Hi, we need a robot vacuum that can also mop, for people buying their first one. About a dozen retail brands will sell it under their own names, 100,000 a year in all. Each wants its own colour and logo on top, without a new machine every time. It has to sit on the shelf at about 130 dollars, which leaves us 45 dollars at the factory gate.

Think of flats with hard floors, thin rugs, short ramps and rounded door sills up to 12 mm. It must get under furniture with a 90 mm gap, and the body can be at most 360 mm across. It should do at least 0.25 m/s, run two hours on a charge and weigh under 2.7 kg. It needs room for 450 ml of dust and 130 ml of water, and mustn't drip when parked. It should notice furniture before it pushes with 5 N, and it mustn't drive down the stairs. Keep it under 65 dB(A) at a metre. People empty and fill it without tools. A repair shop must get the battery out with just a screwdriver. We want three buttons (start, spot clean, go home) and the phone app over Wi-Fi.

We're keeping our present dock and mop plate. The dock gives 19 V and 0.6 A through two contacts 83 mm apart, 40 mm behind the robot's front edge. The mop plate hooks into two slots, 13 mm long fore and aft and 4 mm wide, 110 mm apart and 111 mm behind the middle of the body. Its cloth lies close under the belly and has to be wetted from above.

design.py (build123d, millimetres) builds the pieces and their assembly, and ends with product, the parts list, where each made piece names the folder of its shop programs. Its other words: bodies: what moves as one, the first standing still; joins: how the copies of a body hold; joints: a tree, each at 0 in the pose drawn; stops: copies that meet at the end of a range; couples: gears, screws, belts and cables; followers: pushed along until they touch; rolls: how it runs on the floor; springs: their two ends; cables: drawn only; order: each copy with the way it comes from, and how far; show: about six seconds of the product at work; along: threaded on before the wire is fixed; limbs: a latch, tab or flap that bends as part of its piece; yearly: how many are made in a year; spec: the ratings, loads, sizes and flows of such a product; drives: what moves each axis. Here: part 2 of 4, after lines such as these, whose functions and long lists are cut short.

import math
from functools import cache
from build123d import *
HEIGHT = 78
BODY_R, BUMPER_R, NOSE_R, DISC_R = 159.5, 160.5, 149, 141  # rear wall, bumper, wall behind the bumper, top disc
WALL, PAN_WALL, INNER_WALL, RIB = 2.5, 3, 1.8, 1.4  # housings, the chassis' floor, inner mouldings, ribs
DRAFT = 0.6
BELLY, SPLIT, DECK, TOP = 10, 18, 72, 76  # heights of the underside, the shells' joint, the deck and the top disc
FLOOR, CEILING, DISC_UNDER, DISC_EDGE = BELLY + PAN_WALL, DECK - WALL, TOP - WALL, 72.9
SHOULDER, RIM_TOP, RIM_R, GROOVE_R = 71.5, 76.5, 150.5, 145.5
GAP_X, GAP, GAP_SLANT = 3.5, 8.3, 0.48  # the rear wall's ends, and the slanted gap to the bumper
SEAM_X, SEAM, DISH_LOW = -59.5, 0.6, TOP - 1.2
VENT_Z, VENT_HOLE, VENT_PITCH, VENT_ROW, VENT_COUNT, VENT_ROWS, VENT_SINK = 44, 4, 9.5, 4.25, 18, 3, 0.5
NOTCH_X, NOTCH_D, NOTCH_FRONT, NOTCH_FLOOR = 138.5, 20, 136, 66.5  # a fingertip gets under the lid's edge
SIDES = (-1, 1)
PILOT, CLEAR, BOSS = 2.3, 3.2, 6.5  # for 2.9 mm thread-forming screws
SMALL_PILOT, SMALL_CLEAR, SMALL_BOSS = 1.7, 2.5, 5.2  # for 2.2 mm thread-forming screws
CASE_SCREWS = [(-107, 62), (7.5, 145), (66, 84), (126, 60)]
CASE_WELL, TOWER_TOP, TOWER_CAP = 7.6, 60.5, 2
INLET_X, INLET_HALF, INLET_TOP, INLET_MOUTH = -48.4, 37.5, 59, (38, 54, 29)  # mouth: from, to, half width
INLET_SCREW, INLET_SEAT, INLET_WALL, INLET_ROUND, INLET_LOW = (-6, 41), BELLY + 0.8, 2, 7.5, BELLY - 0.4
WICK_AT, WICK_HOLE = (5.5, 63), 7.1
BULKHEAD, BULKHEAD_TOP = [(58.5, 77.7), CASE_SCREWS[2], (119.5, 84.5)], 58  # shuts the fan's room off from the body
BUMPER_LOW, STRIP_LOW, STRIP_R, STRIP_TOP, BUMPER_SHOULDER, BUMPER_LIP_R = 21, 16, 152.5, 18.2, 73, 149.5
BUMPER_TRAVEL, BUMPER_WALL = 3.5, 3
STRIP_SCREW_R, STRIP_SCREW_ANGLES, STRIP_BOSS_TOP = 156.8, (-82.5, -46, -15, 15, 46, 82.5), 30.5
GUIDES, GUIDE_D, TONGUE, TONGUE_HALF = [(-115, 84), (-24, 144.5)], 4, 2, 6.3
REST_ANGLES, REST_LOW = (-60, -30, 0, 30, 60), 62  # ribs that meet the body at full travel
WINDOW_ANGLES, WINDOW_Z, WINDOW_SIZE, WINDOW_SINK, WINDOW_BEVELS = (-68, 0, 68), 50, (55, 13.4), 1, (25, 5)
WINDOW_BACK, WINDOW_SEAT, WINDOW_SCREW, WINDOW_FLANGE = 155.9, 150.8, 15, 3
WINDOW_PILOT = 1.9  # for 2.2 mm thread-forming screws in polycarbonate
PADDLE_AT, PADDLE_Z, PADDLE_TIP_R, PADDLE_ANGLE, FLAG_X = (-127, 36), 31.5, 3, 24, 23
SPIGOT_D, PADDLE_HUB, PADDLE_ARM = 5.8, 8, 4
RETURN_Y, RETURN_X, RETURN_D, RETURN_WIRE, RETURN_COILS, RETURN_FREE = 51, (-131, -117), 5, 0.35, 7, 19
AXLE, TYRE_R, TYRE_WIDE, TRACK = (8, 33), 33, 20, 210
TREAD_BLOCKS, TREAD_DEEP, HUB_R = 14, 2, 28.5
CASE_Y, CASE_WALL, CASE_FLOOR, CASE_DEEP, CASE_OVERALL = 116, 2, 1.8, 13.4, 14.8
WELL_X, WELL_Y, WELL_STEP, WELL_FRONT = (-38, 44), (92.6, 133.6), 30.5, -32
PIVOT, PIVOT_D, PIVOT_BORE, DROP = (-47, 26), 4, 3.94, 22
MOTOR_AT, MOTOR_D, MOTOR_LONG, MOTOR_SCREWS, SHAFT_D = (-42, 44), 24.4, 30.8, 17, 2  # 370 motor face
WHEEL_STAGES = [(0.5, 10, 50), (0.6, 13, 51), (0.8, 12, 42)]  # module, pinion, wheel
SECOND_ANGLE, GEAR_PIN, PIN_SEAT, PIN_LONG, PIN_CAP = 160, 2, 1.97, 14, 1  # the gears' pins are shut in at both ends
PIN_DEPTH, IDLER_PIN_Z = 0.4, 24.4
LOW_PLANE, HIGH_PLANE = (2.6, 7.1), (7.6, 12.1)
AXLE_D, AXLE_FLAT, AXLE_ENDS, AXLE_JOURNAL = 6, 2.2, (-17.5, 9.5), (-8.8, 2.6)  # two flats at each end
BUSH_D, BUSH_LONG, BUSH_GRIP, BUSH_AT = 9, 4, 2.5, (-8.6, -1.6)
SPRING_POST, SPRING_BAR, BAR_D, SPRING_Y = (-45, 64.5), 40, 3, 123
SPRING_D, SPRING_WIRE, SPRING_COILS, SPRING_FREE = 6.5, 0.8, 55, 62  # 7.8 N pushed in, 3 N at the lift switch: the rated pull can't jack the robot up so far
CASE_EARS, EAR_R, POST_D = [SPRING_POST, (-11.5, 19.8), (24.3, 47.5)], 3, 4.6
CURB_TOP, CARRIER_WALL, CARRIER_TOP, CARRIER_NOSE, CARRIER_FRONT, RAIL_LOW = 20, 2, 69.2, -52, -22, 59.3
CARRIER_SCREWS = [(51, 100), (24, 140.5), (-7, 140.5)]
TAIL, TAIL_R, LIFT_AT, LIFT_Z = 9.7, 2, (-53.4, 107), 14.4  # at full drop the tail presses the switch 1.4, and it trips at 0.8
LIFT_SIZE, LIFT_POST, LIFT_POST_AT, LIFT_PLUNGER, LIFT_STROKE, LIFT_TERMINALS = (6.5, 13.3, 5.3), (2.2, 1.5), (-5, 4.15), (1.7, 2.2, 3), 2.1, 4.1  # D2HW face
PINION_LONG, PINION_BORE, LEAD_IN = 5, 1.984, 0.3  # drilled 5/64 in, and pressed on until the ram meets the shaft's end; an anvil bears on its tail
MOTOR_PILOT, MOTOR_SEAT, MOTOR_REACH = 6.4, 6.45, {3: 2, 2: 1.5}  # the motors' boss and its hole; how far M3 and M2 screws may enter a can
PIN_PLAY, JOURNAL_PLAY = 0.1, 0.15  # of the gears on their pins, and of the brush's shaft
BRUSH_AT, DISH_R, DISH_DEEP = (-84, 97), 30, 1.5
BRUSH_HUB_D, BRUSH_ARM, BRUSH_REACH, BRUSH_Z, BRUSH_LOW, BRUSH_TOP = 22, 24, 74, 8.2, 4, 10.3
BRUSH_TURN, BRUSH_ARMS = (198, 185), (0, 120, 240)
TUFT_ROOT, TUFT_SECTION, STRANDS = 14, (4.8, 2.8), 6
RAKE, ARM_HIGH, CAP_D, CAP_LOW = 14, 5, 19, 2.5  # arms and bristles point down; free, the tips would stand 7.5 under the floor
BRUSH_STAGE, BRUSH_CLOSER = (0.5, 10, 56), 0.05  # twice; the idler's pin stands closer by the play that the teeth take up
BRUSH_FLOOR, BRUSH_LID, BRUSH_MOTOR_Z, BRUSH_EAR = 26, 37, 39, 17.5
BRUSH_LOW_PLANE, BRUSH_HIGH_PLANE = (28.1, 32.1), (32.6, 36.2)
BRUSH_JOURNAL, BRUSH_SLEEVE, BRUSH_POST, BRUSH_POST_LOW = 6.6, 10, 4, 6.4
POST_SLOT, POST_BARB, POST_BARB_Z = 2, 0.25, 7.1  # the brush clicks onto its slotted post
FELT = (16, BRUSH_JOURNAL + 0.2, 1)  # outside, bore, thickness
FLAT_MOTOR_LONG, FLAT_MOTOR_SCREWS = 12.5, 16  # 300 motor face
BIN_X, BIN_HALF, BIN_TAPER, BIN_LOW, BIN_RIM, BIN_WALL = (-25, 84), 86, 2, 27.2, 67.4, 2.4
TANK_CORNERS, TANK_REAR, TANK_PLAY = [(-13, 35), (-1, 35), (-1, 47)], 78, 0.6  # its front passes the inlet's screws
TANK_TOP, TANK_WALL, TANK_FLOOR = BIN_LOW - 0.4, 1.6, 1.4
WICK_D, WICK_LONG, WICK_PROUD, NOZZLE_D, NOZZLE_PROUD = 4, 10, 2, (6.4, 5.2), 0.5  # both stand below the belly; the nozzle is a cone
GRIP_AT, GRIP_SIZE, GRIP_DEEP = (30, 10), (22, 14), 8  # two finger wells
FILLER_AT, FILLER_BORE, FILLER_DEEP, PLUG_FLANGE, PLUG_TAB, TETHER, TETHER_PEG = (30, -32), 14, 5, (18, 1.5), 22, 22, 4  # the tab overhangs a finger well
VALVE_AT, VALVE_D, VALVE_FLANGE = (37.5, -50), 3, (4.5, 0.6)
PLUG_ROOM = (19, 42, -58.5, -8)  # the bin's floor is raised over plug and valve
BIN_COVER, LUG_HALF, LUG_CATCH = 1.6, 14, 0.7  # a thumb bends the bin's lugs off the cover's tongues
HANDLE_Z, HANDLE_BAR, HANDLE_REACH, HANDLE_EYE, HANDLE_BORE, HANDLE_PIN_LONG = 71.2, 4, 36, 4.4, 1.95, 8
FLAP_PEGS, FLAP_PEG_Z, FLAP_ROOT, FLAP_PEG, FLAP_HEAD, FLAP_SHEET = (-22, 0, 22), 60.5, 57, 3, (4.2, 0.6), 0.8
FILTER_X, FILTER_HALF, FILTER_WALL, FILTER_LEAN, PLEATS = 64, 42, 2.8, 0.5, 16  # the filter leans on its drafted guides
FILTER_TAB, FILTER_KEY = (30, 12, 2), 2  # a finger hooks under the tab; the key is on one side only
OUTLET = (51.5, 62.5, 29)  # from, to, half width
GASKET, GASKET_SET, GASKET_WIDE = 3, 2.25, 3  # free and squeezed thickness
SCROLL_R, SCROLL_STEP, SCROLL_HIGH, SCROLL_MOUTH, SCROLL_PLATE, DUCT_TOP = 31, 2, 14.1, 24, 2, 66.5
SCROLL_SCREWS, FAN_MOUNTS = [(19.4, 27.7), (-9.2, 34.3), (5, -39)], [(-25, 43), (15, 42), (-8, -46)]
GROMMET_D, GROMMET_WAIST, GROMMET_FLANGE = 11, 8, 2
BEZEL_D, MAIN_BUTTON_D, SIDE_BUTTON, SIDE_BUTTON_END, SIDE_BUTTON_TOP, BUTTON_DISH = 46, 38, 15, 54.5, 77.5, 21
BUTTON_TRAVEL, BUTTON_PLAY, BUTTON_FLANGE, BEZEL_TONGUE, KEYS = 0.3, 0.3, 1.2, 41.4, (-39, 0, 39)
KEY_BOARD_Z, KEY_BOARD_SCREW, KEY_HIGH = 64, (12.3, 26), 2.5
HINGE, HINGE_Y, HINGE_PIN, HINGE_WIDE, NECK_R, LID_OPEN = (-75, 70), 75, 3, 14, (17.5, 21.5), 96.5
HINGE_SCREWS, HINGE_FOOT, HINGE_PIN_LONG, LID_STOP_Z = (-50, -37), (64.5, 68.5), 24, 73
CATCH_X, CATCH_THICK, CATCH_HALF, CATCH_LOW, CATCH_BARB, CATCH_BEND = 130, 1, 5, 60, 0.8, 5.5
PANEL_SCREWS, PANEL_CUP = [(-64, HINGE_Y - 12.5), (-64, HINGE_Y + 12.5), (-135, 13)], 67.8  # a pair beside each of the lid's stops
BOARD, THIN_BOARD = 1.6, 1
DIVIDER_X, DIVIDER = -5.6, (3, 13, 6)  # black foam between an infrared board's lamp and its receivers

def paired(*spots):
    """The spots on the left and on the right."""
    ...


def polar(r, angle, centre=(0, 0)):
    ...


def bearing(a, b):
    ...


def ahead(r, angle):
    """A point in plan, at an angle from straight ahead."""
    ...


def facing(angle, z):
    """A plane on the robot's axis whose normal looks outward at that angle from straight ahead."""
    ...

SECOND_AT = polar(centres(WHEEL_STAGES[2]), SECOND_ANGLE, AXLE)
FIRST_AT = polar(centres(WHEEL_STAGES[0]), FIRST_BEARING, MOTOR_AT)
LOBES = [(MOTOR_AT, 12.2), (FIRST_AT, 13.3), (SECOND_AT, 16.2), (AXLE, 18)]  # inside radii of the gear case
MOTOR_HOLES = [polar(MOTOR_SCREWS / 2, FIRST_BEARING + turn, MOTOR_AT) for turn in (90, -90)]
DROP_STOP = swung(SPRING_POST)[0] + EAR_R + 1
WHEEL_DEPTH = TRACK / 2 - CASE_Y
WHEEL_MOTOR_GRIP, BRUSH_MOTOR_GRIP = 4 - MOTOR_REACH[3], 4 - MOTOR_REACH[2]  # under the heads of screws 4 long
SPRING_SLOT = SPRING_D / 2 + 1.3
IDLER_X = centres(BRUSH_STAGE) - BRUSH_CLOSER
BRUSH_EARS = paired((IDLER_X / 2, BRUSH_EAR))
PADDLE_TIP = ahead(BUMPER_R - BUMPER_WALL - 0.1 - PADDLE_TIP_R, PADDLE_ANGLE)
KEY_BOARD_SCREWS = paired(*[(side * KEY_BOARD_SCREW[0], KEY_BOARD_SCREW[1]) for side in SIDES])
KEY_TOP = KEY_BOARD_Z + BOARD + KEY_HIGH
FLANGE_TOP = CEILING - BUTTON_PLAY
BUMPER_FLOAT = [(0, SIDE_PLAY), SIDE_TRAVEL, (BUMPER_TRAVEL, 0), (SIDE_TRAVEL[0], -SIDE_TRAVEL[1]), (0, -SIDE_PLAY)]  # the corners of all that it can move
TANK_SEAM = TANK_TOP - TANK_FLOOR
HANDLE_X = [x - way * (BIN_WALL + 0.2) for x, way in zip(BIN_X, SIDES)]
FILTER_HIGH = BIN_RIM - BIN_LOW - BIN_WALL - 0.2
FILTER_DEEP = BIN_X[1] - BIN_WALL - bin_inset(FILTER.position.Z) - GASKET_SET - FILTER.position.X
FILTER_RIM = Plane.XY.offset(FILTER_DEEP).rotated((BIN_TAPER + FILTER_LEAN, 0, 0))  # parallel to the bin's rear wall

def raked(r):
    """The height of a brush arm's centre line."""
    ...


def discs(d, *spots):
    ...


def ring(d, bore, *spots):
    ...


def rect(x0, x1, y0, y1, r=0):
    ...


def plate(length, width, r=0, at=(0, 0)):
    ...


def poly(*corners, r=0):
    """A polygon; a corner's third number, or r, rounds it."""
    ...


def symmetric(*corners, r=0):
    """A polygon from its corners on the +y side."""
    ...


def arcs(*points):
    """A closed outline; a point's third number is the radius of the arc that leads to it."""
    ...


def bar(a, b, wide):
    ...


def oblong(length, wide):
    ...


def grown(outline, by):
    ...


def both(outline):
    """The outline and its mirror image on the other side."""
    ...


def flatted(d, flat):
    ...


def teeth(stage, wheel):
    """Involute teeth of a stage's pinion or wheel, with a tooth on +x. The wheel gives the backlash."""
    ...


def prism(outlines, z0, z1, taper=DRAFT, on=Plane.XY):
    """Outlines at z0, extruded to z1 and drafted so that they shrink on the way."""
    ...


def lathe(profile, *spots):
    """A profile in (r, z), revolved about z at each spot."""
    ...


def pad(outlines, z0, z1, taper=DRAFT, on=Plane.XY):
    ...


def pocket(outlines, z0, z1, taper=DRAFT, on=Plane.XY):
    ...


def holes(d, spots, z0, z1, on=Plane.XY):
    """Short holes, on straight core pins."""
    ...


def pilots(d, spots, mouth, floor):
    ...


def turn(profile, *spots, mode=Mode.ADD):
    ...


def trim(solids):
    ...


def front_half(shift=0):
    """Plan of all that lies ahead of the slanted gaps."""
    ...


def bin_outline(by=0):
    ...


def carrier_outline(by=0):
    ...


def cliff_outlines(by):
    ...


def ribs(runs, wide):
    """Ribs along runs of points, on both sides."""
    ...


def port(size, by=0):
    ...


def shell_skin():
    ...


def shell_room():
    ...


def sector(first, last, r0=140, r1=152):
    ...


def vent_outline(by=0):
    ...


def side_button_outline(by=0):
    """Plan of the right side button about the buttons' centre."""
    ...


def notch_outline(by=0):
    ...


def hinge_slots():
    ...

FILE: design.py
def make_upper_shell():
    towers, cups, sink = paired(*CASE_SCREWS), paired(*PANEL_SCREWS), CEILING + 0.4
    key_screws = [(SEAM_X + x, y) for x, y in KEY_BOARD_SCREWS]
    vents = [((k - (VENT_COUNT - abs(row) - 1) / 2) * VENT_PITCH, VENT_Z + row * VENT_ROW) for row in range(-VENT_ROWS, VENT_ROWS + 1)
        for k in range(VENT_COUNT - abs(row))]
    with BuildPart() as vent_field:
        turn(poly((BODY_R - VENT_SINK, SPLIT), (165, SPLIT), (165, SHOULDER), (BODY_R - VENT_SINK - 0.5, SHOULDER)))
        trim(prism(vent_outline(), 120, 170, 0, Plane.YZ))
    with BuildPart() as webs:
        pad([Rot(0, 0, side * angle) * rect(NOSE_R + 0.5, BODY_R, -RIB / 2 - 0.4, RIB / 2 + 0.4) for side in SIDES for angle in (38, 54, 70, 81)], RIM_TOP,
            SPLIT + 6, 0.5)
        pad(notch_outline(2), RIM_TOP, NOTCH_FLOOR - 2)
        pad(both(ring(2 * NOSE_R + 5, 2 * NOSE_R - 1.2) & poly((0, 0), polar(200, 35), polar(200, 82.5))), RIM_TOP, SPLIT + 6, 0.5)  # inner wall of the rear quarters
        pad(ribs([(BULKHEAD[1], polar(NOSE_R + 0.5, 35.5))], 2.2), RIM_TOP, TOWER_TOP + 0.2)  # skirt over the chassis' bulkhead
        pad(ribs([(polar(r, angle), polar(NOSE_R, angle)) for r, angle in ((105, 20), (120, 54), (145, 70))], RIB + 0.2), RIM_TOP, CEILING - 5)
        trim(shell_room())
    with BuildPart() as part:
        add(shell_skin())
        add(shell_room(), mode=Mode.SUBTRACT)
        add(vent_field.part, mode=Mode.SUBTRACT)
        add(webs.part)
        pocket(notch_outline(), NOTCH_FLOOR, HEIGHT, -1.5)  # finger notch
        # openings behind the bumper for sensors, paddles and tongues
        pocket([sector(-10, 10), *both(sector(49, 77.5))], SPLIT, WINDOW_Z + 9)
        pocket(both(sector(16.5, 27.5)), SPLIT, PADDLE_Z + 4)
        pocket([*both(sector(27, 41.5)), *both(sector(77, 85))], SPLIT, STRIP_TOP + TONGUE + 0.2, 0)
        # bosses, hinge cradles, the catch's collar and the skirt over the inlet
        pad(discs(BOSS + 0.3, *towers), DECK - 0.5, TOWER_TOP)
        pad(discs(SMALL_BOSS, *key_screws), sink, KEY_BOARD_Z + BOARD)
        pad(discs(SMALL_BOSS + 3.6, *cups), sink, PANEL_CUP - 1.6)
        pad(both(plate(7.4, HINGE_PIN_LONG + 4, 1, (HINGE[0], HINGE_Y))), sink, HINGE[1] - 3.3)
        pad([f for side in SIDES for f in both(rect(HINGE[0] - 3, HINGE_SCREWS[1] + 6, *[HINGE_Y + side * (HINGE_WIDE / 2 + out) for out in (0.1, 2)]))], sink,
            HINGE_FOOT[0])
        pad(both(plate(2.2, 9, at=(LIFT_AT[0] + LIFT_POST_AT[0], LIFT_AT[1]))), sink, LIFT_Z + LIFT_SIZE[2] + 0.1, 0.5)  # holds the lift switch in its seat
        pad(rect(CATCH_X - 1.9, CATCH_X + 5, -CATCH_HALF - 2.4, CATCH_HALF + 2.4, 1), sink, CATCH_LOW)
        pad(rect(BIN_X[0] - 2.6, BIN_X[0] - 0.8, -INLET_SCREW[1] - 4.5, INLET_SCREW[1] + 4.5), sink, INLET_TOP + 0.5)
        pocket([bin_outline(0.6), discs(MAIN_BUTTON_D + 0.6, (SEAM_X, 0)), *both(Pos(SEAM_X, 0) * side_button_outline(0.3))], CEILING, DECK, 0)
        holes(BEZEL_TONGUE + 0.2, [(SEAM_X, 0)], DECK, DECK - 1)
        add(hinge_slots(), mode=Mode.SUBTRACT)
        for side in SIDES:
            pocket(bar(HINGE, (HINGE[0], DECK + 2), HINGE_PIN + 0.2), *[side * (HINGE_Y + end * (HINGE_PIN_LONG / 2 + 0.3)) for end in SIDES], 0, Plane.XZ)
        pocket(rect(CATCH_X - 0.2, CATCH_X + 3.2, -CATCH_HALF - 0.6, CATCH_HALF + 0.6), CATCH_LOW, DECK, -DRAFT)
        pocket(discs(SMALL_BOSS + 0.4, *cups), DECK, PANEL_CUP)
        holes(SMALL_CLEAR, cups, PANEL_CUP, PANEL_CUP - 2)
        pilots(PILOT, towers, TOWER_TOP, CEILING - 0.3)
        pilots(SMALL_PILOT, key_screws, KEY_BOARD_Z + BOARD, DECK - 1)
        holes(VENT_HOLE, vents, 120, 170, Plane.YZ)
    return part.part


def top_disc(side):
    """The part of the top disc ahead of (-1) or behind (1) the seam, with its half of the buttons' opening."""
    edge, low, buttons = SEAM_X + side * SEAM / 2, DISH_LOW, Pos(SEAM_X, 0)
    with BuildPart() as disc:
        turn(poly((0, DISC_UNDER), (DISC_R - 2, DISC_UNDER), (DISC_R - 2, DISC_EDGE), (DISC_R, DISC_EDGE), (DISC_R, TOP, 0.5), (0, TOP)))
        far = side * (DISC_R + 5)
        trim(prism(poly((edge, TOP + 1), (edge, low), (edge + (side > 0) * 1.2, DISC_EDGE), (edge + (side > 0) * 1.2, DECK), (far, DECK), (far, TOP + 1)),
            -BODY_R, BODY_R, 0, Plane.XZ))
        slot = buttons * plate(SIDE_BUTTON + 2.2, 2 * SIDE_BUTTON_END + 1.6, 6.5)
        pocket([slot, buttons * discs(BEZEL_D + 1.6)], DECK, TOP, 0)
        pocket(slot, low, TOP, -math.degrees(math.atan((BUTTON_DISH - SIDE_BUTTON - 2.2) / 2 / (TOP - low))))
    return disc.part


def make_front_panel():
    screws = paired(*PANEL_SCREWS)
    with BuildPart() as part:
        add(top_disc(-1))
        pad(discs(SMALL_BOSS, *screws), DISC_UNDER, PANEL_CUP)
        pad([f for side in SIDES for f in both(plate(HINGE_PIN - 0.2, 3, at=(HINGE[0], HINGE_Y + side * (HINGE_WIDE / 2 + 3))))],
            DISC_UNDER, HINGE[1] + HINGE_PIN / 2 + 0.1, 0)  # hold the hinge pins down
        pad(both(rect(HINGE[0] + 6, SEAM_X - SEAM / 2, PANEL_SCREWS[0][1], PANEL_SCREWS[1][1])), DISC_UNDER, LID_STOP_Z, 0)  # the open lid's stops
        pad([plate(RIB, 2 * half, at=(x, 0)) for x, half in ((-92, 88), (-112, 70))], DISC_UNDER, DECK, 0)
        holes(SMALL_PILOT, screws, PANEL_CUP, DISC_UNDER)
    return part.part


def make_lid():
    screws, x = paired(*[(at, HINGE_Y) for at in HINGE_SCREWS]), CATCH_X
    with BuildPart() as part:
        add(top_disc(1))
        turn(arcs((0, TOP - 1), (7.2, TOP + 0.1, -24), (0, TOP + 0.1)), (DISC_R + 1.2, 0), mode=Mode.SUBTRACT)  # thumb dimple
        pad(discs(SMALL_BOSS, *screws), DISC_UNDER, HINGE_FOOT[1])
        pad([*both(bar((-30, 104), (70, 104), RIB)), *both(bar((96, 20), (96, 85), RIB))], DISC_UNDER, DECK, 0)  # ribs that rest on the deck
        pad(poly((x - 0.05, DISC_UNDER), (x + 0.1, CATCH_LOW + 0.3), (x - 0.2 - CATCH_BARB, CATCH_LOW - CATCH_BARB), (x + 0.3, CATCH_LOW - 3),
            (x + CATCH_THICK, CATCH_LOW - 3), (x + CATCH_THICK + 0.2, DISC_UNDER)), -CATCH_HALF, CATCH_HALF, 0, Plane.XZ)  # catch
        add([tool for side in SIDES for tool in prism(rect(x - 2, x + 3, side * CATCH_HALF, side * (CATCH_HALF + 1)), DISC_UNDER, CATCH_LOW - 4, -DRAFT)],
            mode=Mode.SUBTRACT)
        pilots(SMALL_PILOT, screws, HINGE_FOOT[1], TOP - 1.5)
    return part.part


def make_hinge_arm():  # gooseneck about its pin, in x and height
    (inner, outer), stop = NECK_R, (SEAM_X - SEAM / 2, LID_STOP_Z)
    low, top = (z - HINGE[1] for z in HINGE_FOOT)
    screws = [x - HINGE[0] for x in HINGE_SCREWS]
    face = polar(math.dist(HINGE, stop), bearing(HINGE, stop) - LID_OPEN)[0]  # of the stem, which meets the front panel
    back = face + inner - outer
    outline = (ring(2 * outer, 2 * inner) & rect(back, outer + 1, -outer - 1, top)) + rect(back, face, -inner - 1, 0)
    outline += discs(HINGE_PIN + 3.4) + rect(inner + 1, screws[1] + 3.2, low, top)
    outline = fillet(outline.vertices().sort_by_distance((face, -inner, 0))[0], 1.5)
    with BuildPart() as part:
        for side in SIDES:
            pad(outline, 0, side * HINGE_WIDE / 2)
        holes(HINGE_PIN - 0.06, [(0, 0)], -HINGE_WIDE, HINGE_WIDE)
        holes(SMALL_CLEAR, [(x, 0) for x in screws], -low + 0.5, -top, Plane.XZ)
    return part.part


def make_bezel():
    bore = MAIN_BUTTON_D / 2 + 0.3
    with BuildPart() as part:
        turn(poly((bore - 0.05, DECK - 0.9), (BEZEL_TONGUE / 2, DECK - 0.9), (BEZEL_TONGUE / 2, DECK), (BEZEL_D / 2, DECK),
            (BEZEL_D / 2 - 0.1, HEIGHT - 0.8, 0.4), (BEZEL_D / 2 - 1, HEIGHT), (bore + 1, HEIGHT), (bore + 0.05, HEIGHT - 0.7)))
    return part.part


def button_stem(y, top):
    pad(discs(3, (0, y)), top - 1, KEY_TOP)


def make_main_button():
    r, low = MAIN_BUTTON_D / 2, FLANGE_TOP - BUTTON_FLANGE
    with BuildPart() as part:
        turn(arcs((0, HEIGHT - 0.6), (r - 1.5, HEIGHT - 0.1, -300), (r - 0.1, HEIGHT - 0.9), (r, FLANGE_TOP), (r + 1.4, FLANGE_TOP), (r + 1.4, low), (r - 1.5, low),
            (r - 1.7, HEIGHT - 2.2), (0, HEIGHT - 2.4)))
        button_stem(0, HEIGHT - 1)
    return part.part


def make_side_button():
    low = FLANGE_TOP - BUTTON_FLANGE
    with BuildPart() as part:
        pad(side_button_outline(), FLANGE_TOP, SIDE_BUTTON_TOP)
        chamfer(part.faces().sort_by(Axis.Z)[-1].edges(), 0.6)
        pocket(arcs((-SIDE_BUTTON / 2, SIDE_BUTTON_TOP - 0.5), (SIDE_BUTTON / 2, SIDE_BUTTON_TOP - 0.5, 60), (SIDE_BUTTON / 2, HEIGHT), (-SIDE_BUTTON / 2, HEIGHT)),
            -BODY_R, 0, 0, Plane.XZ)  # crown
        pad(side_button_outline(1.2), low, FLANGE_TOP, 0)
        pocket(grown(side_button_outline(), -1.5), low, SIDE_BUTTON_TOP - 2)
        button_stem(KEYS[2], SIDE_BUTTON_TOP)
    return part.part


# ================================================================ bumper
@cache
def bumper_room():
    return lathe(poly((0, BUMPER_LOW), (BUMPER_R - BUMPER_WALL, BUMPER_LOW), (BUMPER_R - BUMPER_WALL - 0.5, BUMPER_SHOULDER - 1.5),
        (BUMPER_LIP_R, HEIGHT - 3.7), (0, HEIGHT - 3.7)))[0]


def window_openings(beyond=4):
    """Their ends are bevelled, so that the side windows' slides can leave straight to the side."""
    (length, high), face = WINDOW_SIZE, math.sqrt(BUMPER_R**2 - WINDOW_SIZE[0] ** 2 / 4)
    flare, slope = (2 * math.tan(math.radians(angle)) for angle in WINDOW_BEVELS)
    with BuildPart() as opening:
        loft([Plane.XY.offset(face + out) * oblong(length + out * flare, high + out * slope).face() for out in (-5, beyond)])
    return [facing(angle, WINDOW_Z) * opening.solid() for angle in WINDOW_ANGLES]


def make_bumper():
    r = STRIP_SCREW_R
    with BuildPart() as boss:
        pad(arcs((-r - 2.3, -3), (-r, -2.5), (-r, 2.5, -2.55), (-r - 2.3, 3)), BUMPER_LOW, STRIP_BOSS_TOP)
        pocket(poly((-r - 3, STRIP_BOSS_TOP), (3 - r, STRIP_BOSS_TOP - 1), (3 - r, STRIP_BOSS_TOP)), -4, 4, 0, Plane.XZ)
    with BuildPart() as rests:
        strokes = [max(Vector(corner).dot(Vector(polar(1, angle))) for corner in BUMPER_FLOAT) for angle in REST_ANGLES]
        pad([Rot(0, 0, 180 - angle) * rect(NOSE_R - 0.55 + stroke, BUMPER_R, -1, 1) for angle, stroke in zip(REST_ANGLES, strokes)], TOP - 1, REST_LOW)
        trim(bumper_room())
    with BuildPart() as part:
        turn(poly((BUMPER_R, BUMPER_LOW), (BUMPER_R - 0.9, BUMPER_SHOULDER, 1), (RIM_R + 1.5, HEIGHT, 1.5), (BUMPER_LIP_R + 0.2, HEIGHT, 0.5),
            (BUMPER_LIP_R, HEIGHT - 3.7), (BUMPER_LIP_R + 3, BUMPER_LOW)))
        add(bumper_room(), mode=Mode.SUBTRACT)
        trim(prism(front_half(-GAP), BUMPER_LOW, HEIGHT + 1, 1.2))
        add(window_openings(), mode=Mode.SUBTRACT)
        add([rests.part, *[boss.part.rotate(Axis.Z, -angle) for angle in STRIP_SCREW_ANGLES]])
        pilots(SMALL_PILOT, [ahead(r, angle) for angle in STRIP_SCREW_ANGLES], BUMPER_LOW, BUMPER_LOW + 7.2)
    return part.part


def make_bumper_strip():
    screws, inner = [ahead(STRIP_SCREW_R, angle) for angle in STRIP_SCREW_ANGLES], BUMPER_R - 2.2
    with BuildSketch() as eye:  # round each guide post: the paddles push the bumper out along its steep rear flanks, which centre it
        Polygon(*[(-x, y) for x, y in BUMPER_FLOAT], align=None)
        offset(amount=GUIDE_D / 2 + 0.05)
    with BuildPart() as part:
        turn(poly((STRIP_R, STRIP_LOW), (BUMPER_R - 0.5, STRIP_LOW), (BUMPER_R - 0.05, STRIP_LOW + 0.5), (BUMPER_R, STRIP_TOP),
            (BUMPER_R - 0.05, BUMPER_LOW - 0.3), (BUMPER_R - 0.3, BUMPER_LOW), (inner, BUMPER_LOW), (inner, STRIP_TOP), (STRIP_R, STRIP_TOP)))
        pad(discs(6.8, *screws), STRIP_TOP, BUMPER_LOW, 0)
        pocket(cliff_outlines(BUMPER_TRAVEL + 1.8), STRIP_LOW, STRIP_TOP, 0)
        (x0, y0), (x1, y1) = GUIDES  # tongues with their eyes
        pad([*both(rect(x0 - 24, x0 + 4.5, y0 - TONGUE_HALF, y0 + TONGUE_HALF, 2) & discs(2 * inner + 1)),
            *both(rect(x1 - 8, x1 + 4.5, y1 - TONGUE_HALF, BUMPER_R, 2) & discs(2 * inner + 1))], STRIP_TOP, STRIP_TOP + TONGUE, 0)
        pocket([Pos(*at) * eye.sketch for at in paired(*GUIDES)], STRIP_TOP, BUMPER_LOW, 0)
        trim(prism(front_half(-GAP), BUMPER_LOW, STRIP_LOW - 1))
        holes(4.6, screws, STRIP_LOW, STRIP_LOW + 1.9)
        holes(SMALL_CLEAR, screws, STRIP_LOW, BUMPER_LOW)
    return part.part


def window_shell(r0, r1):
    return prism(ring(2 * r1, 2 * r0) & rect(-40, 40, 140, 170), -20, 20, 0, Plane.XZ)[0]


def make_window():  # z points outward from the robot's axis
    (length, high), screws = WINDOW_SIZE, [(side * WINDOW_SCREW, 0) for side in SIDES]
    with BuildPart() as part:
        add(window_shell(WINDOW_BACK, BUMPER_R - BUMPER_WALL - 0.38) & prism(oblong(length + 2 * WINDOW_FLANGE, high + 2 * WINDOW_FLANGE), 150, 165, 0)[0])  # flange
        add(window_shell(WINDOW_BACK + 0.5, BUMPER_R - 0.3 - WINDOW_SINK) & prism(oblong(length - 3.3, high - 0.9), 150, 165, 0)[0])
        pad(discs(SMALL_BOSS, *screws), WINDOW_BACK + 0.3, WINDOW_SEAT)
        holes(WINDOW_PILOT, screws, WINDOW_SEAT, WINDOW_SEAT + 6.1)
    return part.part


def make_light_divider():
    with BuildPart() as part:
        pad(plate(*DIVIDER[:2], 0.5), 0, DIVIDER[2], 0)
    return part.part


def make_paddle():  # the right one, about its pivot; turned over it is the left one
    tip = (PADDLE_TIP[0] - PADDLE_AT[0], PADDLE_TIP[1] - PADDLE_AT[1])
    x, y = RETURN_X[0] - PADDLE_AT[0], RETURN_Y - PADDLE_AT[1]
    with BuildPart() as part:
        for side in SIDES:
            pad(discs(SPIGOT_D + 3.4), 0, side * PADDLE_HUB / 2)
            pad([bar((0, 0), tip, 3.2), discs(2 * PADDLE_TIP_R, tip), rect(x - 4.5, x, y - 3, y + 3), rect(0, FLAG_X, -1.5, 1.5)], 0, side * PADDLE_ARM / 2, 0)
            pad(plate(4, 3, at=(x + 1, y)), 0, side * 1.2, 0)  # peg in the spring
            pad(plate(1.6, 5, at=(FLAG_X, 0)), 0, side * 7.5)  # flag
        holes(SPIGOT_D + 0.25, [(0, 0)], -PADDLE_HUB, PADDLE_HUB)
    return part.part


def coil(d, wire, length):
    with BuildPart() as part:
        pad(ring(d, d - 2 * wire), 0, length, 0)
    return part.part


def make_paddle_spring():
    return coil(RETURN_D, RETURN_WIRE, RETURN_X[1] - RETURN_X[0])


# ================================================================ wheel modules: left-hand pieces, with x and y as the arm's points and z outboard
def lobes(by):
    return [discs(2 * (r + by), at) for at, r in LOBES]


def ears():
    return [bar(SPRING_POST, polar(8, bearing(SPRING_POST, MOTOR_AT), SPRING_POST), 2 * EAR_R + 2), discs(2 * EAR_R, *CASE_EARS[1:])]

def make_left_gear_case():
    pins, inboard = [FIRST_AT, SECOND_AT], WELL_Y[0] + 0.3 - CASE_Y
    with BuildPart() as part:
        pad(lobes(CASE_WALL), 0, CASE_DEEP)
        pad(ears()[0], 0, CASE_FLOOR, 0)
        pad([discs(POST_D, SPRING_POST), ears()[1]], 0, CASE_DEEP)
        pad([discs(PIVOT_D + 5.4, PIVOT), bar(PIVOT, MOTOR_AT, 3)], 0, CASE_DEEP)  # pivot tube
        pad(discs(PIVOT_D + 5, PIVOT), CASE_DEEP, WELL_Y[1] - 0.5 - CASE_Y)
        pad([discs(PIVOT_D + 5.4, PIVOT)], 0, inboard)
        tail = bar(PIVOT, (PIVOT[0], PIVOT[1] - TAIL), 2 * TAIL_R)  # works the lift switch
        pad(tail, 0, -16, 0.5)
        pad(tail, 0, CASE_FLOOR, 0)
        pad(ring(2 * (LOBES[0][1] + CASE_WALL), MOTOR_D + 0.2, MOTOR_AT), 0, -12)  # motor's sleeve
        pad(discs(BUSH_D + 4, AXLE), 0, BUSH_AT[0] + 0.2)
        pocket(lobes(0), CASE_FLOOR, CASE_DEEP, -DRAFT)
        pad([discs(GEAR_PIN + 3, *pins), discs(BUSH_D + 4, AXLE)], CASE_FLOOR, LOW_PLANE[0] - 0.3, 0)
        pad(discs(GEAR_PIN + 2.6, *pins), 0, PIN_DEPTH - PIN_CAP, 0)
        holes(PIN_SEAT, pins, PIN_DEPTH, CASE_DEEP)
        for end in (inboard, CASE_DEEP + 5):
            pocket(discs(PIVOT_D + 0.15, PIVOT), 0, end, -DRAFT)
        for shoulder, way in ((BUSH_AT[0] + BUSH_LONG, -1), (BUSH_AT[1], 1)):  # the bushes' seats, each with a lead-in
            holes(BUSH_D - 0.08, [AXLE], shoulder, shoulder + way * BUSH_GRIP)
            pocket(discs(BUSH_D - 0.08, AXLE), shoulder + way * BUSH_GRIP, shoulder + way * BUSH_LONG, -12)
        pocket(discs(AXLE_D + 1.4, AXLE), BUSH_AT[1], BUSH_AT[0])
        pad(discs(5.8, *MOTOR_HOLES), CASE_FLOOR, WHEEL_MOTOR_GRIP, 0)
        holes(MOTOR_SEAT, [MOTOR_AT], 0, CASE_FLOOR)
        holes(CLEAR, MOTOR_HOLES, 0, WHEEL_MOTOR_GRIP)
        pilots(SMALL_PILOT, CASE_EARS, CASE_DEEP, CASE_FLOOR)
    return part.part


def make_right_gear_case():
    return mirror(make_left_gear_case(), Plane.XZ)


def make_left_gear_cover():
    pins = [FIRST_AT, SECOND_AT]
    with BuildPart() as part:
        pad(lobes(CASE_WALL - 0.15) + ears(), CASE_DEEP, CASE_OVERALL, 0)
        pad(lobes(0), CASE_DEEP, CASE_DEEP - 0.7, 0)  # spigot
        pad(discs(GEAR_PIN + 3, *pins), CASE_DEEP, HIGH_PLANE[1] + 0.2, 0)
        pad(ring(AXLE_D + 3, AXLE_D, AXLE), CASE_DEEP, AXLE_ENDS[1] + 0.3, 0)  # end stop for the output gear
        pad(discs(GEAR_PIN + 3, *pins), CASE_OVERALL, PIN_DEPTH + PIN_LONG + 0.2 + PIN_CAP, 0)
        holes(GEAR_PIN + 0.1, pins, HIGH_PLANE[1], PIN_DEPTH + PIN_LONG + 0.2)
        holes(SMALL_CLEAR, CASE_EARS, CASE_DEEP, CASE_OVERALL)
        holes(PIVOT_D + 5.6, [PIVOT], CASE_DEEP - 1, CASE_OVERALL)
    return part.part


def make_right_gear_cover():
    return mirror(make_left_gear_cover(), Plane.XZ)


def gear_wheel(stage, z0, z1, hub):
    """A toothed rim with a web at z1 and a hub; the recess opens at z0."""
    pad(teeth(stage, 1), z0, z1, 0)
    pocket(ring(stage[0] * (stage[2] - 3) - 3.2, hub), z0, z1 - math.copysign(1.8, z1 - z0), 0)


def compound_gear(first, second, wheel, pinion):
    with BuildPart() as part:
        gear_wheel(first, *wheel, GEAR_PIN + 3.6)
        pad(teeth(second, 0), wheel[1], pinion, 0)
        holes(GEAR_PIN + PIN_PLAY, [(0, 0)], wheel[0], pinion)
    return part.part


def make_first_gear():
    return compound_gear(*WHEEL_STAGES[:2], LOW_PLANE, HIGH_PLANE[1])


def make_second_gear():
    return compound_gear(*WHEEL_STAGES[1:], HIGH_PLANE[::-1], LOW_PLANE[0])


def make_output_gear():
    with BuildPart() as part:
        gear_wheel(WHEEL_STAGES[2], *LOW_PLANE, AXLE_D + 4)
        pad(discs(AXLE_D + 3.2), LOW_PLANE[1], AXLE_ENDS[1], 0)
        pocket(flatted(AXLE_D - 0.08, AXLE_FLAT - 0.02), LOW_PLANE[0], AXLE_ENDS[1], 0)
        pocket(flatted(AXLE_D - 0.08, AXLE_FLAT - 0.02), LOW_PLANE[0] + 2 * LEAD_IN, LOW_PLANE[0], -25)
    return part.part


def make_pinion():  # the shaft enters from above
    with BuildPart() as part:
        pad(teeth(BRUSH_STAGE, 0), 0, PINION_LONG, 0)
        holes(PINION_BORE, [(0, 0)], 0, PINION_LONG)
        pocket(discs(PINION_BORE), PINION_LONG - LEAD_IN, PINION_LONG, -45)
    return part.part


AXLE_THREAD, AXLE_CHAMFER = 6, 0.3  # M3 for the wheel's screw


def make_axle():
    (z0, z1), r, c = AXLE_ENDS, AXLE_D / 2, AXLE_CHAMFER
    with BuildPart() as part:
        turn(poly((0, z0), (r - c, z0), (r, z0 + c), (r, z1 - c), (r - c, z1), (0, z1)))
        for end, shoulder in zip(AXLE_ENDS, AXLE_JOURNAL):
            pocket([rect(side * AXLE_FLAT, side * AXLE_D, -AXLE_D, AXLE_D) for side in SIDES], shoulder, end, 0)
        turn(poly((0, z0), (1.5, z0), (1.5, z0 + AXLE_THREAD), (1.25, z0 + AXLE_THREAD), (1.25, z0 + AXLE_THREAD + 2), (0, z0 + AXLE_THREAD + 2.75)), mode=Mode.SUBTRACT)
    return part.part


HUB_Z, HUB_WEB = (WHEEL_DEPTH - TYRE_WIDE / 2 + 0.5, WHEEL_DEPTH + TYRE_WIDE / 2 - 0.5), 2


def make_wheel_hub():
    (z0, z1), web = HUB_Z, AXLE_ENDS[0] - HUB_WEB
    with BuildPart() as part:
        turn(poly((0, web), (HUB_R - 4, web), (HUB_R - 3, z0), (HUB_R - 0.2, z0), (HUB_R, WHEEL_DEPTH), (HUB_R - 0.2, z1), (HUB_R - 2, z1),
            (HUB_R - 2.3, AXLE_ENDS[0]), (0, AXLE_ENDS[0])))
        pad(ring(BUSH_D + 8.4, BUSH_D + 5), AXLE_ENDS[0], -4, 1)  # hair guard round the axle's boss
        pad([Rot(0, 0, 60 * k) * rect(8, HUB_R - 1, -0.8, 0.8) for k in range(6)], AXLE_ENDS[0], -8)
        pad(discs(AXLE_D + 4.4), AXLE_ENDS[0], AXLE_JOURNAL[0], 1)
        pocket(flatted(AXLE_D + 0.04, AXLE_FLAT + 0.02), AXLE_ENDS[0], AXLE_JOURNAL[0], -DRAFT)
        holes(CLEAR, [(0, 0)], web, AXLE_ENDS[0])
    return part.part


def make_tyre():
    step = 360 / TREAD_BLOCKS
    with BuildPart() as part:
        for side in SIDES:
            turns = [step * (k + side / 4) for k in range(TREAD_BLOCKS)]
            grooves = [Rot(0, 0, angle) * poly((TYRE_R - TREAD_DEEP - 1, -2.2), (TYRE_R + 1, -3), (TYRE_R + 1, 3), (TYRE_R - TREAD_DEEP - 1, 2.2)) for angle in turns]
            pad(discs(2 * TYRE_R) - grooves + discs(2 * (TYRE_R - TREAD_DEEP)), WHEEL_DEPTH, WHEEL_DEPTH + side * (TYRE_WIDE / 2 - 0.5), 0.5)
        turn(poly((0, HUB_Z[0]), (HUB_R - 0.2, HUB_Z[0]), (HUB_R, WHEEL_DEPTH), (HUB_R - 0.2, HUB_Z[1]), (0, HUB_Z[1])), mode=Mode.SUBTRACT)
    return part.part


@cache
def carrier_skin():
    with BuildPart() as skin:
        pad(carrier_outline(CARRIER_WALL), CURB_TOP, CARRIER_TOP, 0.5)
    return skin.part


def make_right_carrier():  # the hood over a wheel well
    roof, slot, eye = CARRIER_TOP - CARRIER_WALL, SPRING_SLOT, PIVOT_D / 2 + 2.8
    feet = [bar(at, (at[0] - 5, at[1]) if at[0] > WELL_X[1] else (at[0], at[1] - 5), 7.5) for at in CARRIER_SCREWS]
    horn = [(CARRIER_NOSE - 1, CURB_TOP - 1), (CARRIER_NOSE - 1, PIVOT[1] + 1), (PIVOT[0] - 2, PIVOT[1] + eye), (PIVOT[0] + 2, PIVOT[1] + eye),
        (PIVOT[0] + 7, PIVOT[1] + 1.3), (CARRIER_FRONT - 7, PIVOT[1] + 1.3), (CARRIER_FRONT - 0.5, PIVOT[1] + 8)]
    with BuildPart() as part:
        add(carrier_skin())
        pad(feet, CURB_TOP, CURB_TOP + WALL, 0)
        pocket(carrier_outline(), CURB_TOP, roof, 0.5)
        pad([rect(CARRIER_FRONT - 2, WELL_X[1] + 0.5, SPRING_Y + side * slot, SPRING_Y + side * (slot + 1.8)) for side in SIDES], roof, RAIL_LOW)  # rails beside the spring
        pad(rect(AXLE[0] - 1, AXLE[0] + 1, SPRING_Y + slot, WELL_Y[1] + 0.5), roof, AXLE[1] + LOBES[3][1] + CASE_WALL - 0.1)  # stop that bears the robot's weight
        pocket(rect(CARRIER_FRONT - 3, WELL_X[1] - 0.6, SPRING_Y - slot, SPRING_Y + slot), roof, CARRIER_TOP, 0)
        pad(discs(BAR_D, (SPRING_BAR, SPRING_POST[1])), -SPRING_Y - slot - 1, -SPRING_Y + slot + 1, 0, Plane.XZ)
        pocket(poly(*horn[1:], (CARRIER_FRONT, RAIL_LOW), (CARRIER_FRONT + 0.2, HEIGHT), (CARRIER_NOSE - 1, HEIGHT)), -BODY_R, 0, 0, Plane.XZ)
        pad(rect(DROP_STOP - 0.06, CARRIER_FRONT + 3, CASE_Y - 1, SPRING_Y - slot - 0.2), roof, RAIL_LOW)  # horn that stops the drop
        holes(PIVOT_BORE, [PIVOT], -BODY_R, 0, Plane.XZ)
        holes(CLEAR, CARRIER_SCREWS, CURB_TOP, CURB_TOP + WALL)
    return part.part


def make_left_carrier():
    return mirror(make_right_carrier(), Plane.XZ)


SPRING_ENDS = (SPRING_POST[0] + POST_D / 2 - 0.05, SPRING_BAR - BAR_D / 2)  # of the coil; its hooks go on round post and bar, and count in neither length


def make_suspension_spring():
    return coil(SPRING_D, SPRING_WIRE, SPRING_ENDS[1] - SPRING_ENDS[0])


# ================================================================ side brushes: about the brush's axis, with the idler on +x
def brush_lobes(by):
    return [discs(2 * (15 + by), at) for at in ((0, 0), (IDLER_X, 0))]


def brush_ears():
    return [bar(ear, (ear[0], ear[1] * 0.8), BOSS + 1) for ear in BRUSH_EARS]


def make_brush_housing():
    floor, low = BRUSH_FLOOR + 1.6, BELLY + DISH_DEEP + 0.2
    with BuildPart() as part:
        pad([*brush_lobes(1.8), discs(BOSS + 0.5, *BRUSH_EARS), *[bar(ear, (ear[0], ear[1] * 0.8), 2.4) for ear in BRUSH_EARS]], BRUSH_FLOOR, BRUSH_LID)
        pocket(brush_lobes(0), floor, BRUSH_LID, -DRAFT)
        pad([discs(BRUSH_SLEEVE + 0.3), discs(GEAR_PIN + 3, (IDLER_X, 0))], floor, BRUSH_LOW_PLANE[0] - 0.05, 0)
        pad(discs(BRUSH_SLEEVE + 0.3), BRUSH_FLOOR, low)
        pad(discs(GEAR_PIN + 3, (IDLER_X, 0)), BRUSH_FLOOR, IDLER_PIN_Z - PIN_CAP, 0)
        pocket(discs(BRUSH_JOURNAL + JOURNAL_PLAY), BRUSH_LOW_PLANE[0], low, 0.5)
        holes(PIN_SEAT, [(IDLER_X, 0)], IDLER_PIN_Z, BRUSH_LID)
        pocket(discs(CLEAR + 0.2, *BRUSH_EARS), BRUSH_LID, BRUSH_FLOOR, 0.5)
    return part.part


def make_brush_cover():
    with BuildPart() as part:
        pad(brush_lobes(1.7) + brush_ears(), BRUSH_LID, BRUSH_MOTOR_Z, 0)
        pad([brush_lobes(0)[0] + brush_lobes(0)[1] - brush_lobes(-1.2)], BRUSH_LID, BRUSH_LID - 0.6, 0)  # spigot
        pad(discs(GEAR_PIN + 3, (IDLER_X, 0)), BRUSH_LID, BRUSH_HIGH_PLANE[1] + 0.2, 0)
        pad(discs(2.6, *paired((-5, 3))), BRUSH_LID, BRUSH_LOW_PLANE[1] + 0.3)  # hold the output gear down
        holes(MOTOR_SEAT, [(0, 0)], BRUSH_LID, BRUSH_MOTOR_Z)
        pad(discs(GEAR_PIN + 3, (IDLER_X, 0)), BRUSH_MOTOR_Z, IDLER_PIN_Z + PIN_LONG + 0.2 + PIN_CAP, 0)
        holes(GEAR_PIN + 0.1, [(IDLER_X, 0)], BRUSH_LID - 1, IDLER_PIN_Z + PIN_LONG + 0.2)
        pad(discs(4.6, *paired((0, FLAT_MOTOR_SCREWS / 2))), BRUSH_LID, BRUSH_MOTOR_Z - BRUSH_MOTOR_GRIP, 0)
        holes(2.4, paired((0, FLAT_MOTOR_SCREWS / 2)), BRUSH_MOTOR_Z - BRUSH_MOTOR_GRIP, BRUSH_MOTOR_Z)
        holes(CLEAR, BRUSH_EARS, BRUSH_LID, BRUSH_MOTOR_Z)
    return part.part


def make_brush_idler():
    return compound_gear(BRUSH_STAGE, BRUSH_STAGE, BRUSH_HIGH_PLANE[::-1], BRUSH_LOW_PLANE[0] + 0.1)


def post_barbs(by=0):
    face, z = BRUSH_POST / 2 - 0.1, POST_BARB_Z
    barb = poly((face, z - 0.6 - by), (BRUSH_POST / 2 + POST_BARB + by / 4, z), (face, z + 0.45 + by))
    return prism([barb, barb.mirror(Plane.YZ)], -1.2 - by, 1.2 + by, 0, Plane.XZ)


def make_brush_gear():  # with its shaft and the brush's square post
    with BuildPart() as part:
        gear_wheel(BRUSH_STAGE, *BRUSH_LOW_PLANE, BRUSH_JOURNAL + 2)
        pad(discs(BRUSH_JOURNAL), BRUSH_LOW_PLANE[0], BRUSH_TOP, 0.5)
        pad(plate(BRUSH_POST, BRUSH_POST, 0.5), BRUSH_TOP, BRUSH_POST_LOW)
        add(post_barbs())
        pocket(plate(POST_SLOT, BRUSH_POST + 1), BRUSH_POST_LOW - 0.1, BRUSH_TOP + 0.3)
        pocket(discs(3.2), BRUSH_LOW_PLANE[1], BRUSH_TOP + 1.5)
        pocket(discs(7.2), BRUSH_LOW_PLANE[1], BRUSH_LOW_PLANE[1] - 0.8, 0)  # keeps the brush's thrust off the pinion above
    return part.part


def make_felt_washer():
    with BuildPart() as part:
        pad(ring(*FELT[:2]), 0, FELT[2], 0)
    return part.part


def tuft_root(end):
    with BuildPart() as root:
        loft([Plane.YZ.offset(r) * plate(*TUFT_SECTION, 0.6, (0, raked(r))).face() for r in (TUFT_ROOT, end)])
    return root.solid()


def make_tuft():
    """A bundle of bristles along +x."""
    start, (wide, high), tip = BRUSH_ARM + 0.5, TUFT_SECTION, (10.5, 1.6)
    pressed, rows = tip[1] / 2 + 0.2 - raked(BRUSH_REACH - 0.5), []
    for f in (0, 0.25, 0.5, 0.75, 1):
        x, thick = start + f * (BRUSH_REACH - 0.5 - start), high - 0.6 + f * (tip[1] - high + 0.6)
        z = max(raked(x) + pressed * f * f * (3 - f) / 2, thick / 2 + 0.22)
        rows.append((x, -4 * f**2.5, z, wide - 0.9 + (tip[0] - wide + 0.9) * f**1.6, thick))
    with BuildPart() as part:
        add(tuft_root(start + 0.5))
        for k in range(STRANDS):
            loft([Plane.YZ.offset(x) * plate(0.8 * across / STRANDS, thick, at=(y + across * ((k + 0.5) / STRANDS - 0.5), z + (k % 2 - 0.5) * 0.3)).face()
                for x, y, z, across, thick in rows])
    return part.part


def make_brush_hub():
    with BuildPart() as arm:
        loft([Plane.YZ.offset(r) * plate(wide, ARM_HIGH, at=(0, raked(r))).face() for r, wide in ((BRUSH_HUB_D / 2 - 2, 8.3), (BRUSH_ARM, 7))])
        trim(prism(discs(2 * BRUSH_REACH), CAP_LOW, BRUSH_TOP - 0.3, 0))
    with BuildPart() as part:
        for z in (BRUSH_LOW, BRUSH_TOP - 0.3):
            pad(discs(BRUSH_HUB_D), BRUSH_Z, z, 4)
        turn(arcs((0, CAP_LOW), (1.5, CAP_LOW), (CAP_D / 2, BRUSH_LOW - 0.4, -32), (CAP_D / 2, BRUSH_LOW), (0, BRUSH_LOW)))  # domed cap
        add([arm.part.rotate(Axis.Z, angle) for angle in BRUSH_ARMS])
        pad(discs(BRUSH_POST + 4.4), BRUSH_Z, BRUSH_TOP, 0)
        pocket(ring(BRUSH_HUB_D - 4, BRUSH_POST + 4.4), BRUSH_TOP, BRUSH_LOW + 1)
        pocket(plate(BRUSH_POST + 0.08, BRUSH_POST + 0.08, 0.5), BRUSH_TOP, CAP_LOW + 2)
        add(post_barbs(0.1), mode=Mode.SUBTRACT)
        add([tuft_root(BRUSH_ARM + 1).rotate(Axis.Z, angle) for angle in BRUSH_ARMS], mode=Mode.SUBTRACT)
    return part.part


# ================================================================ bin, tank and filter
@cache
def bin_room():
    return prism(bin_outline(-BIN_WALL), BIN_RIM, BIN_LOW + BIN_WALL, BIN_TAPER)[0]


def bin_end(end):
    """An upright plane through the rim of the front (0) or rear (1) wall, looking outward."""
    return Plane((BIN_X[end], 0, 0), x_dir=(0, SIDES[end], 0), z_dir=(SIDES[end], 0, 0))


def bin_openings(end):
    """What the side core of the front (0) or rear (1) wall forms: the port, the cover's slot and the flap's holes."""
    lug = [rect(-4, 4, BIN_RIM, BIN_RIM + BIN_COVER + 0.1)]
    wall = [port(OUTLET)] if end else [port(INLET_MOUTH), discs(FLAP_PEG - 0.1, *[(y, FLAP_PEG_Z) for y in FLAP_PEGS])]
    return prism(lug + wall, -BIN_WALL - 1.6, 30, 0, bin_end(end))


def make_bin():
    x, half, floor, top = FILTER_X, FILTER_HALF, BIN_LOW + BIN_WALL, DISC_UNDER - 0.2
    channel = poly((x - 2, half - 2.6), (x, half - 2.6), (x, half + 0.1), (BIN_X[1], half + 0.1), (BIN_X[1], half + 2.1), (x - 2, half + 2.1))
    lead_ins = [poly(*[(end - way * (BIN_WALL - out), z) for out, z in ((-0.1, top - 2.6), (LUG_CATCH + 0.3, top), (-0.1, top))]) for end, way in zip(BIN_X, SIDES)]
    key = FILTER_KEY + 0.3
    keyed = channel + rect(x - 2, x + key + 2, half, half + key + 2) - rect(x, x + key, half - 1, half + key)
    with BuildPart() as guides:
        pad([keyed, channel.mirror(Plane.XZ)], floor, BIN_RIM - 3.2, FILTER_LEAN)
        trim(bin_room())
    with BuildPart() as part:
        pad(bin_outline(), BIN_RIM, BIN_LOW, BIN_TAPER)
        add(bin_room(), mode=Mode.SUBTRACT)
        add(guides.part)
        pad([rect(end, end - way * BIN_WALL, -LUG_HALF, LUG_HALF) for end, way in zip(BIN_X, SIDES)], BIN_RIM, top)
        pocket(lead_ins, -LUG_HALF, LUG_HALF, 0, Plane.XZ)
        pad(grown(rect(*PLUG_ROOM, 2), BIN_WALL), floor, floor + PLUG_FLANGE[1] + 0.3, BIN_TAPER)
        pocket(rect(*PLUG_ROOM, 2), BIN_LOW, BIN_LOW + PLUG_FLANGE[1] + 0.3, BIN_TAPER)
        add(bin_openings(0) + bin_openings(1), mode=Mode.SUBTRACT)
    return part.part


def tank_outline(by=0):
    room = symmetric(*TANK_CORNERS, (BIN_X[0] - 5, TANK_CORNERS[-1][1]), (BIN_X[0] - 5, BIN_HALF + 5), (TANK_REAR, BIN_HALF + 5), r=4)
    outline = bin_outline(-TANK_PLAY) & room
    return grown(outline, by) if by else outline


def make_tank():
    wicks, (root, tip) = paired(WICK_AT), NOZZLE_D
    with BuildPart() as part:
        pad(tank_outline(), TANK_SEAM, FLOOR, 1)
        pocket(tank_outline(-TANK_WALL), TANK_SEAM, FLOOR + TANK_FLOOR, 1)
        turn(poly((0, FLOOR), (root / 2, FLOOR), (tip / 2, BELLY - NOZZLE_PROUD), (0, BELLY - NOZZLE_PROUD)), *wicks)
        holes(WICK_D - 0.6, wicks, BELLY - NOZZLE_PROUD, FLOOR + TANK_FLOOR)
    return part.part


def make_tank_lid():  # welded on
    wells, peg = both(plate(*GRIP_SIZE, 5, GRIP_AT)), (FILLER_AT[0], FILLER_AT[1] - TETHER)
    with BuildPart() as part:
        pad(tank_outline(), TANK_SEAM, TANK_TOP, 0)
        pad(tank_outline(-TANK_WALL - 0.1) - tank_outline(-TANK_WALL - 1.3), TANK_SEAM, TANK_SEAM - 1.2, 1)  # locates it for the weld
        pad([grown(well, TANK_FLOOR) for well in wells], TANK_SEAM, TANK_TOP - GRIP_DEEP - TANK_FLOOR, 1)
        pad([discs(FILLER_BORE + 2 * TANK_FLOOR, FILLER_AT), discs(VALVE_D + 2.4, VALVE_AT)], TANK_SEAM, TANK_TOP - 3, 0)
        pad(discs(TETHER_PEG + 2.4, peg), TANK_SEAM, TANK_TOP - FILLER_DEEP - 1, 1)
        pocket(wells, TANK_TOP, TANK_TOP - GRIP_DEEP, 1)
        holes(FILLER_BORE, [FILLER_AT], TANK_TOP - 3, TANK_TOP)
        holes(VALVE_D - 0.2, [VALVE_AT], TANK_TOP - 3, TANK_TOP)
        holes(TETHER_PEG - 0.4, [peg], TANK_TOP - FILLER_DEEP + 0.3, TANK_TOP)
    return part.part


def make_wick():
    with BuildPart() as part:
        pad(discs(WICK_D), 0, WICK_LONG, 0)
    return part.part


def make_filler_plug():  # peels out by its tab and hangs on its tether
    r, (flange, thick) = FILLER_BORE / 2, PLUG_FLANGE
    with BuildPart() as part:
        pad([discs(flange), rect(-6, 6, 0, PLUG_TAB, 4), bar((0, 0), (0, -TETHER), 4), discs(TETHER_PEG + 3, (0, -TETHER))], 0, thick, 0)
        turn(poly((r - 2, 0), (r, 0), (r + 0.25, -2), (r + 0.25, -3), (r - 0.6, -FILLER_DEEP), (r - 1.8, -FILLER_DEEP)))
        pad(discs(TETHER_PEG, (0, -TETHER)), 0, 1 - FILLER_DEEP, 1)
    return part.part


def make_vent_valve():  # a duckbill whose beak points into the tank
    (flange, thick), r = VALVE_FLANGE, VALVE_D / 2
    with BuildPart() as part:
        turn(poly((r - 0.6, thick), (flange / 2, thick), (flange / 2, 0), (r, 0), (r, -3.2), (0.3, -5.5), (0, -5.5), (0, -4.8), (r - 0.6, -3)))
    return part.part


def make_bin_cover():
    top = BIN_RIM + BIN_COVER
    notches = [rect(x + way, x - way * (BIN_WALL + 0.1), -LUG_HALF - 0.3, LUG_HALF + 0.3) for x, way in zip(BIN_X, SIDES)]
    tongues = [rect(x - way * (BIN_WALL - LUG_CATCH), x - way * 3, -3.7, 3.7) for x, way in zip(BIN_X, SIDES)]
    spigot = bin_outline(-BIN_WALL - 0.15) - bin_outline(-BIN_WALL - 1.7) - rect(FILTER_X, BIN_X[1], -FILTER_HALF - 0.5, FILTER_HALF + 0.5)
    with BuildPart() as part:
        pad(bin_outline() - notches + tongues, BIN_RIM, top, 0)
        pad(spigot, BIN_RIM, BIN_RIM - 2.8, BIN_TAPER)
        for end, way in zip(HANDLE_X, SIDES):  # the handle's bearings; the bin's lugs shut its pins in
            face, floor = end - way * (HANDLE_EYE + 0.2), end - way * (HANDLE_PIN_LONG + 0.2)
            pad(rect(face, floor - way, -2.6, 2.6, 0.6), top, DISC_UNDER - 0.2)
            holes(GEAR_PIN + 0.2, [(0, HANDLE_Z)], face, floor, Plane.YZ)
    return part.part


def make_bin_handle():  # lies folded on the cover
    (x0, x1), r = HANDLE_X, HANDLE_BAR / 2
    with BuildPart() as part:
        bow = poly((x0, 0), (x1, 0), (x1, HANDLE_REACH, 14), (x0, HANDLE_REACH, 14)) - poly((x0 + HANDLE_EYE, -1), (x1 - HANDLE_EYE, -1),
            (x1 - HANDLE_EYE, HANDLE_REACH - 7, 9), (x0 + HANDLE_EYE, HANDLE_REACH - 7, 9))
        for side in SIDES:
            pad(bow, 0, side * r, 1)
        for a, b in ((x0, x0 + HANDLE_EYE), (x1 - HANDLE_EYE, x1)):
            pad(discs(HANDLE_BAR), a, b, 0, Plane.YZ)
            holes(HANDLE_BORE, [(0, 0)], a, b, Plane.YZ)
    return part.part


def make_flap():  # hangs inside the bin's inlet; z points out through the wall
    (low, _, half), pegs = INLET_MOUTH, [(y, FLAP_PEG_Z) for y in FLAP_PEGS]
    with BuildPart() as part:
        pad(rect(-half - 3, half + 3, low - 3, FLAP_PEG_Z + 3.5, 2), -FLAP_SHEET, 0, 0)
        pad(discs(FLAP_PEG, *pegs), 0, BIN_WALL, 0)
        pad(discs(FLAP_HEAD[0], *pegs), BIN_WALL, BIN_WALL + FLAP_HEAD[1], 30)
    return part.part


def filter_outline(by=0):
    return plate(2 * (FILTER_HALF + by), FILTER_HIGH + 2 * by)


GRID, MESH, SPONGE, PLEAT_DEEP = 1.6, 0.3, 3, 9  # layers of the filter


def make_filter_frame():  # z runs with the air
    with BuildPart() as part:
        pad(filter_outline(), 0, FILTER_DEEP + 1, 0.5)
        pad(rect(FILTER_HALF - 1, FILTER_HALF + FILTER_KEY, -FILTER_HIGH / 2, FILTER_HIGH / 2), 0, FILTER_KEY, 0.5)
        pad(rect(-FILTER_TAB[0] / 2, FILTER_TAB[0] / 2, FILTER_HIGH / 2 - FILTER_TAB[2], FILTER_HIGH / 2), 0, -FILTER_TAB[1], 0.5)
        pocket(filter_outline(-FILTER_WALL), GRID, FILTER_DEEP + 1, -0.5)
        pocket([plate(17, FILTER_HIGH - 8, 2, (x * 19.4, 0)) for x in (-1.5, -0.5, 0.5, 1.5)], 0, GRID, 0)
        pocket(filter_outline(1), 0, 3, 0, FILTER_RIM)
    return part.part


def make_filter_gasket():  # seals the frame round the bin's outlet
    with BuildPart() as part:
        pad(filter_outline(-0.1) - filter_outline(-0.1 - GASKET_WIDE), 0, GASKET, 0)
    return part.part


def make_filter_mesh():
    with BuildPart() as part:
        pad(filter_outline(-FILTER_WALL - 0.1), 0, MESH, 0)
    return part.part


def make_filter_sponge():
    with BuildPart() as part:
        pad(filter_outline(-FILTER_WALL), 0, SPONGE, 0)
    return part.part


def make_pleated_filter():
    half, deep, paper = FILTER_HALF - FILTER_WALL, PLEAT_DEEP, 1.2
    folds = [(-half + k * half / PLEATS, (deep - paper) * (k % 2)) for k in range(2 * PLEATS + 1)]
    with BuildPart() as part:
        pad(poly(*folds, *[(x, z + paper) for x, z in reversed(folds)]), FILTER_WALL - FILTER_HIGH / 2, FILTER_HIGH / 2 - FILTER_WALL, 0, Plane.XZ)
    return part.part


# ================================================================ fan: about its axis, with z = 0 under the scroll
def volute(by=0):
    """A four-centre spiral that opens counter-clockwise to a mouth on +x."""
    e, r = SCROLL_STEP / 2, SCROLL_R + by
    mouth, tongue = SCROLL_MOUTH + (not by) * 3, -19.5 + by
    start = e + math.sqrt((r - 2 * e) ** 2 - (tongue - e) ** 2)
    return arcs((start, tongue), (r - e, e, 2 * e - r), (-e, r + e, -r), (-r - 3 * e, -e, -r - 2 * e), (e, -r - 5 * e, -r - 4 * e),
        (mouth + 3 * bool(by), -r - 5 * e), (mouth + 3 * bool(by), tongue))


def make_scroll():
    with BuildPart() as part:
        pad([volute(INNER_WALL), discs(SMALL_BOSS, *SCROLL_SCREWS)], 0, SCROLL_HIGH)
        pad([bar(at, polar(25, bearing((0, 0), at)), GROMMET_D) for at in FAN_MOUNTS], 0, SCROLL_PLATE, 0)
        pocket(volute(), SCROLL_PLATE, SCROLL_HIGH, -DRAFT)
        holes(GROMMET_WAIST, FAN_MOUNTS, 0, SCROLL_PLATE)
        holes(6.6, [(0, 0)], 0, SCROLL_PLATE)
        holes(CLEAR, paired((0, MOTOR_SCREWS / 2)), 0, SCROLL_PLATE)
        pilots(SMALL_PILOT, SCROLL_SCREWS, SCROLL_HIGH, SCROLL_PLATE)
    return part.part
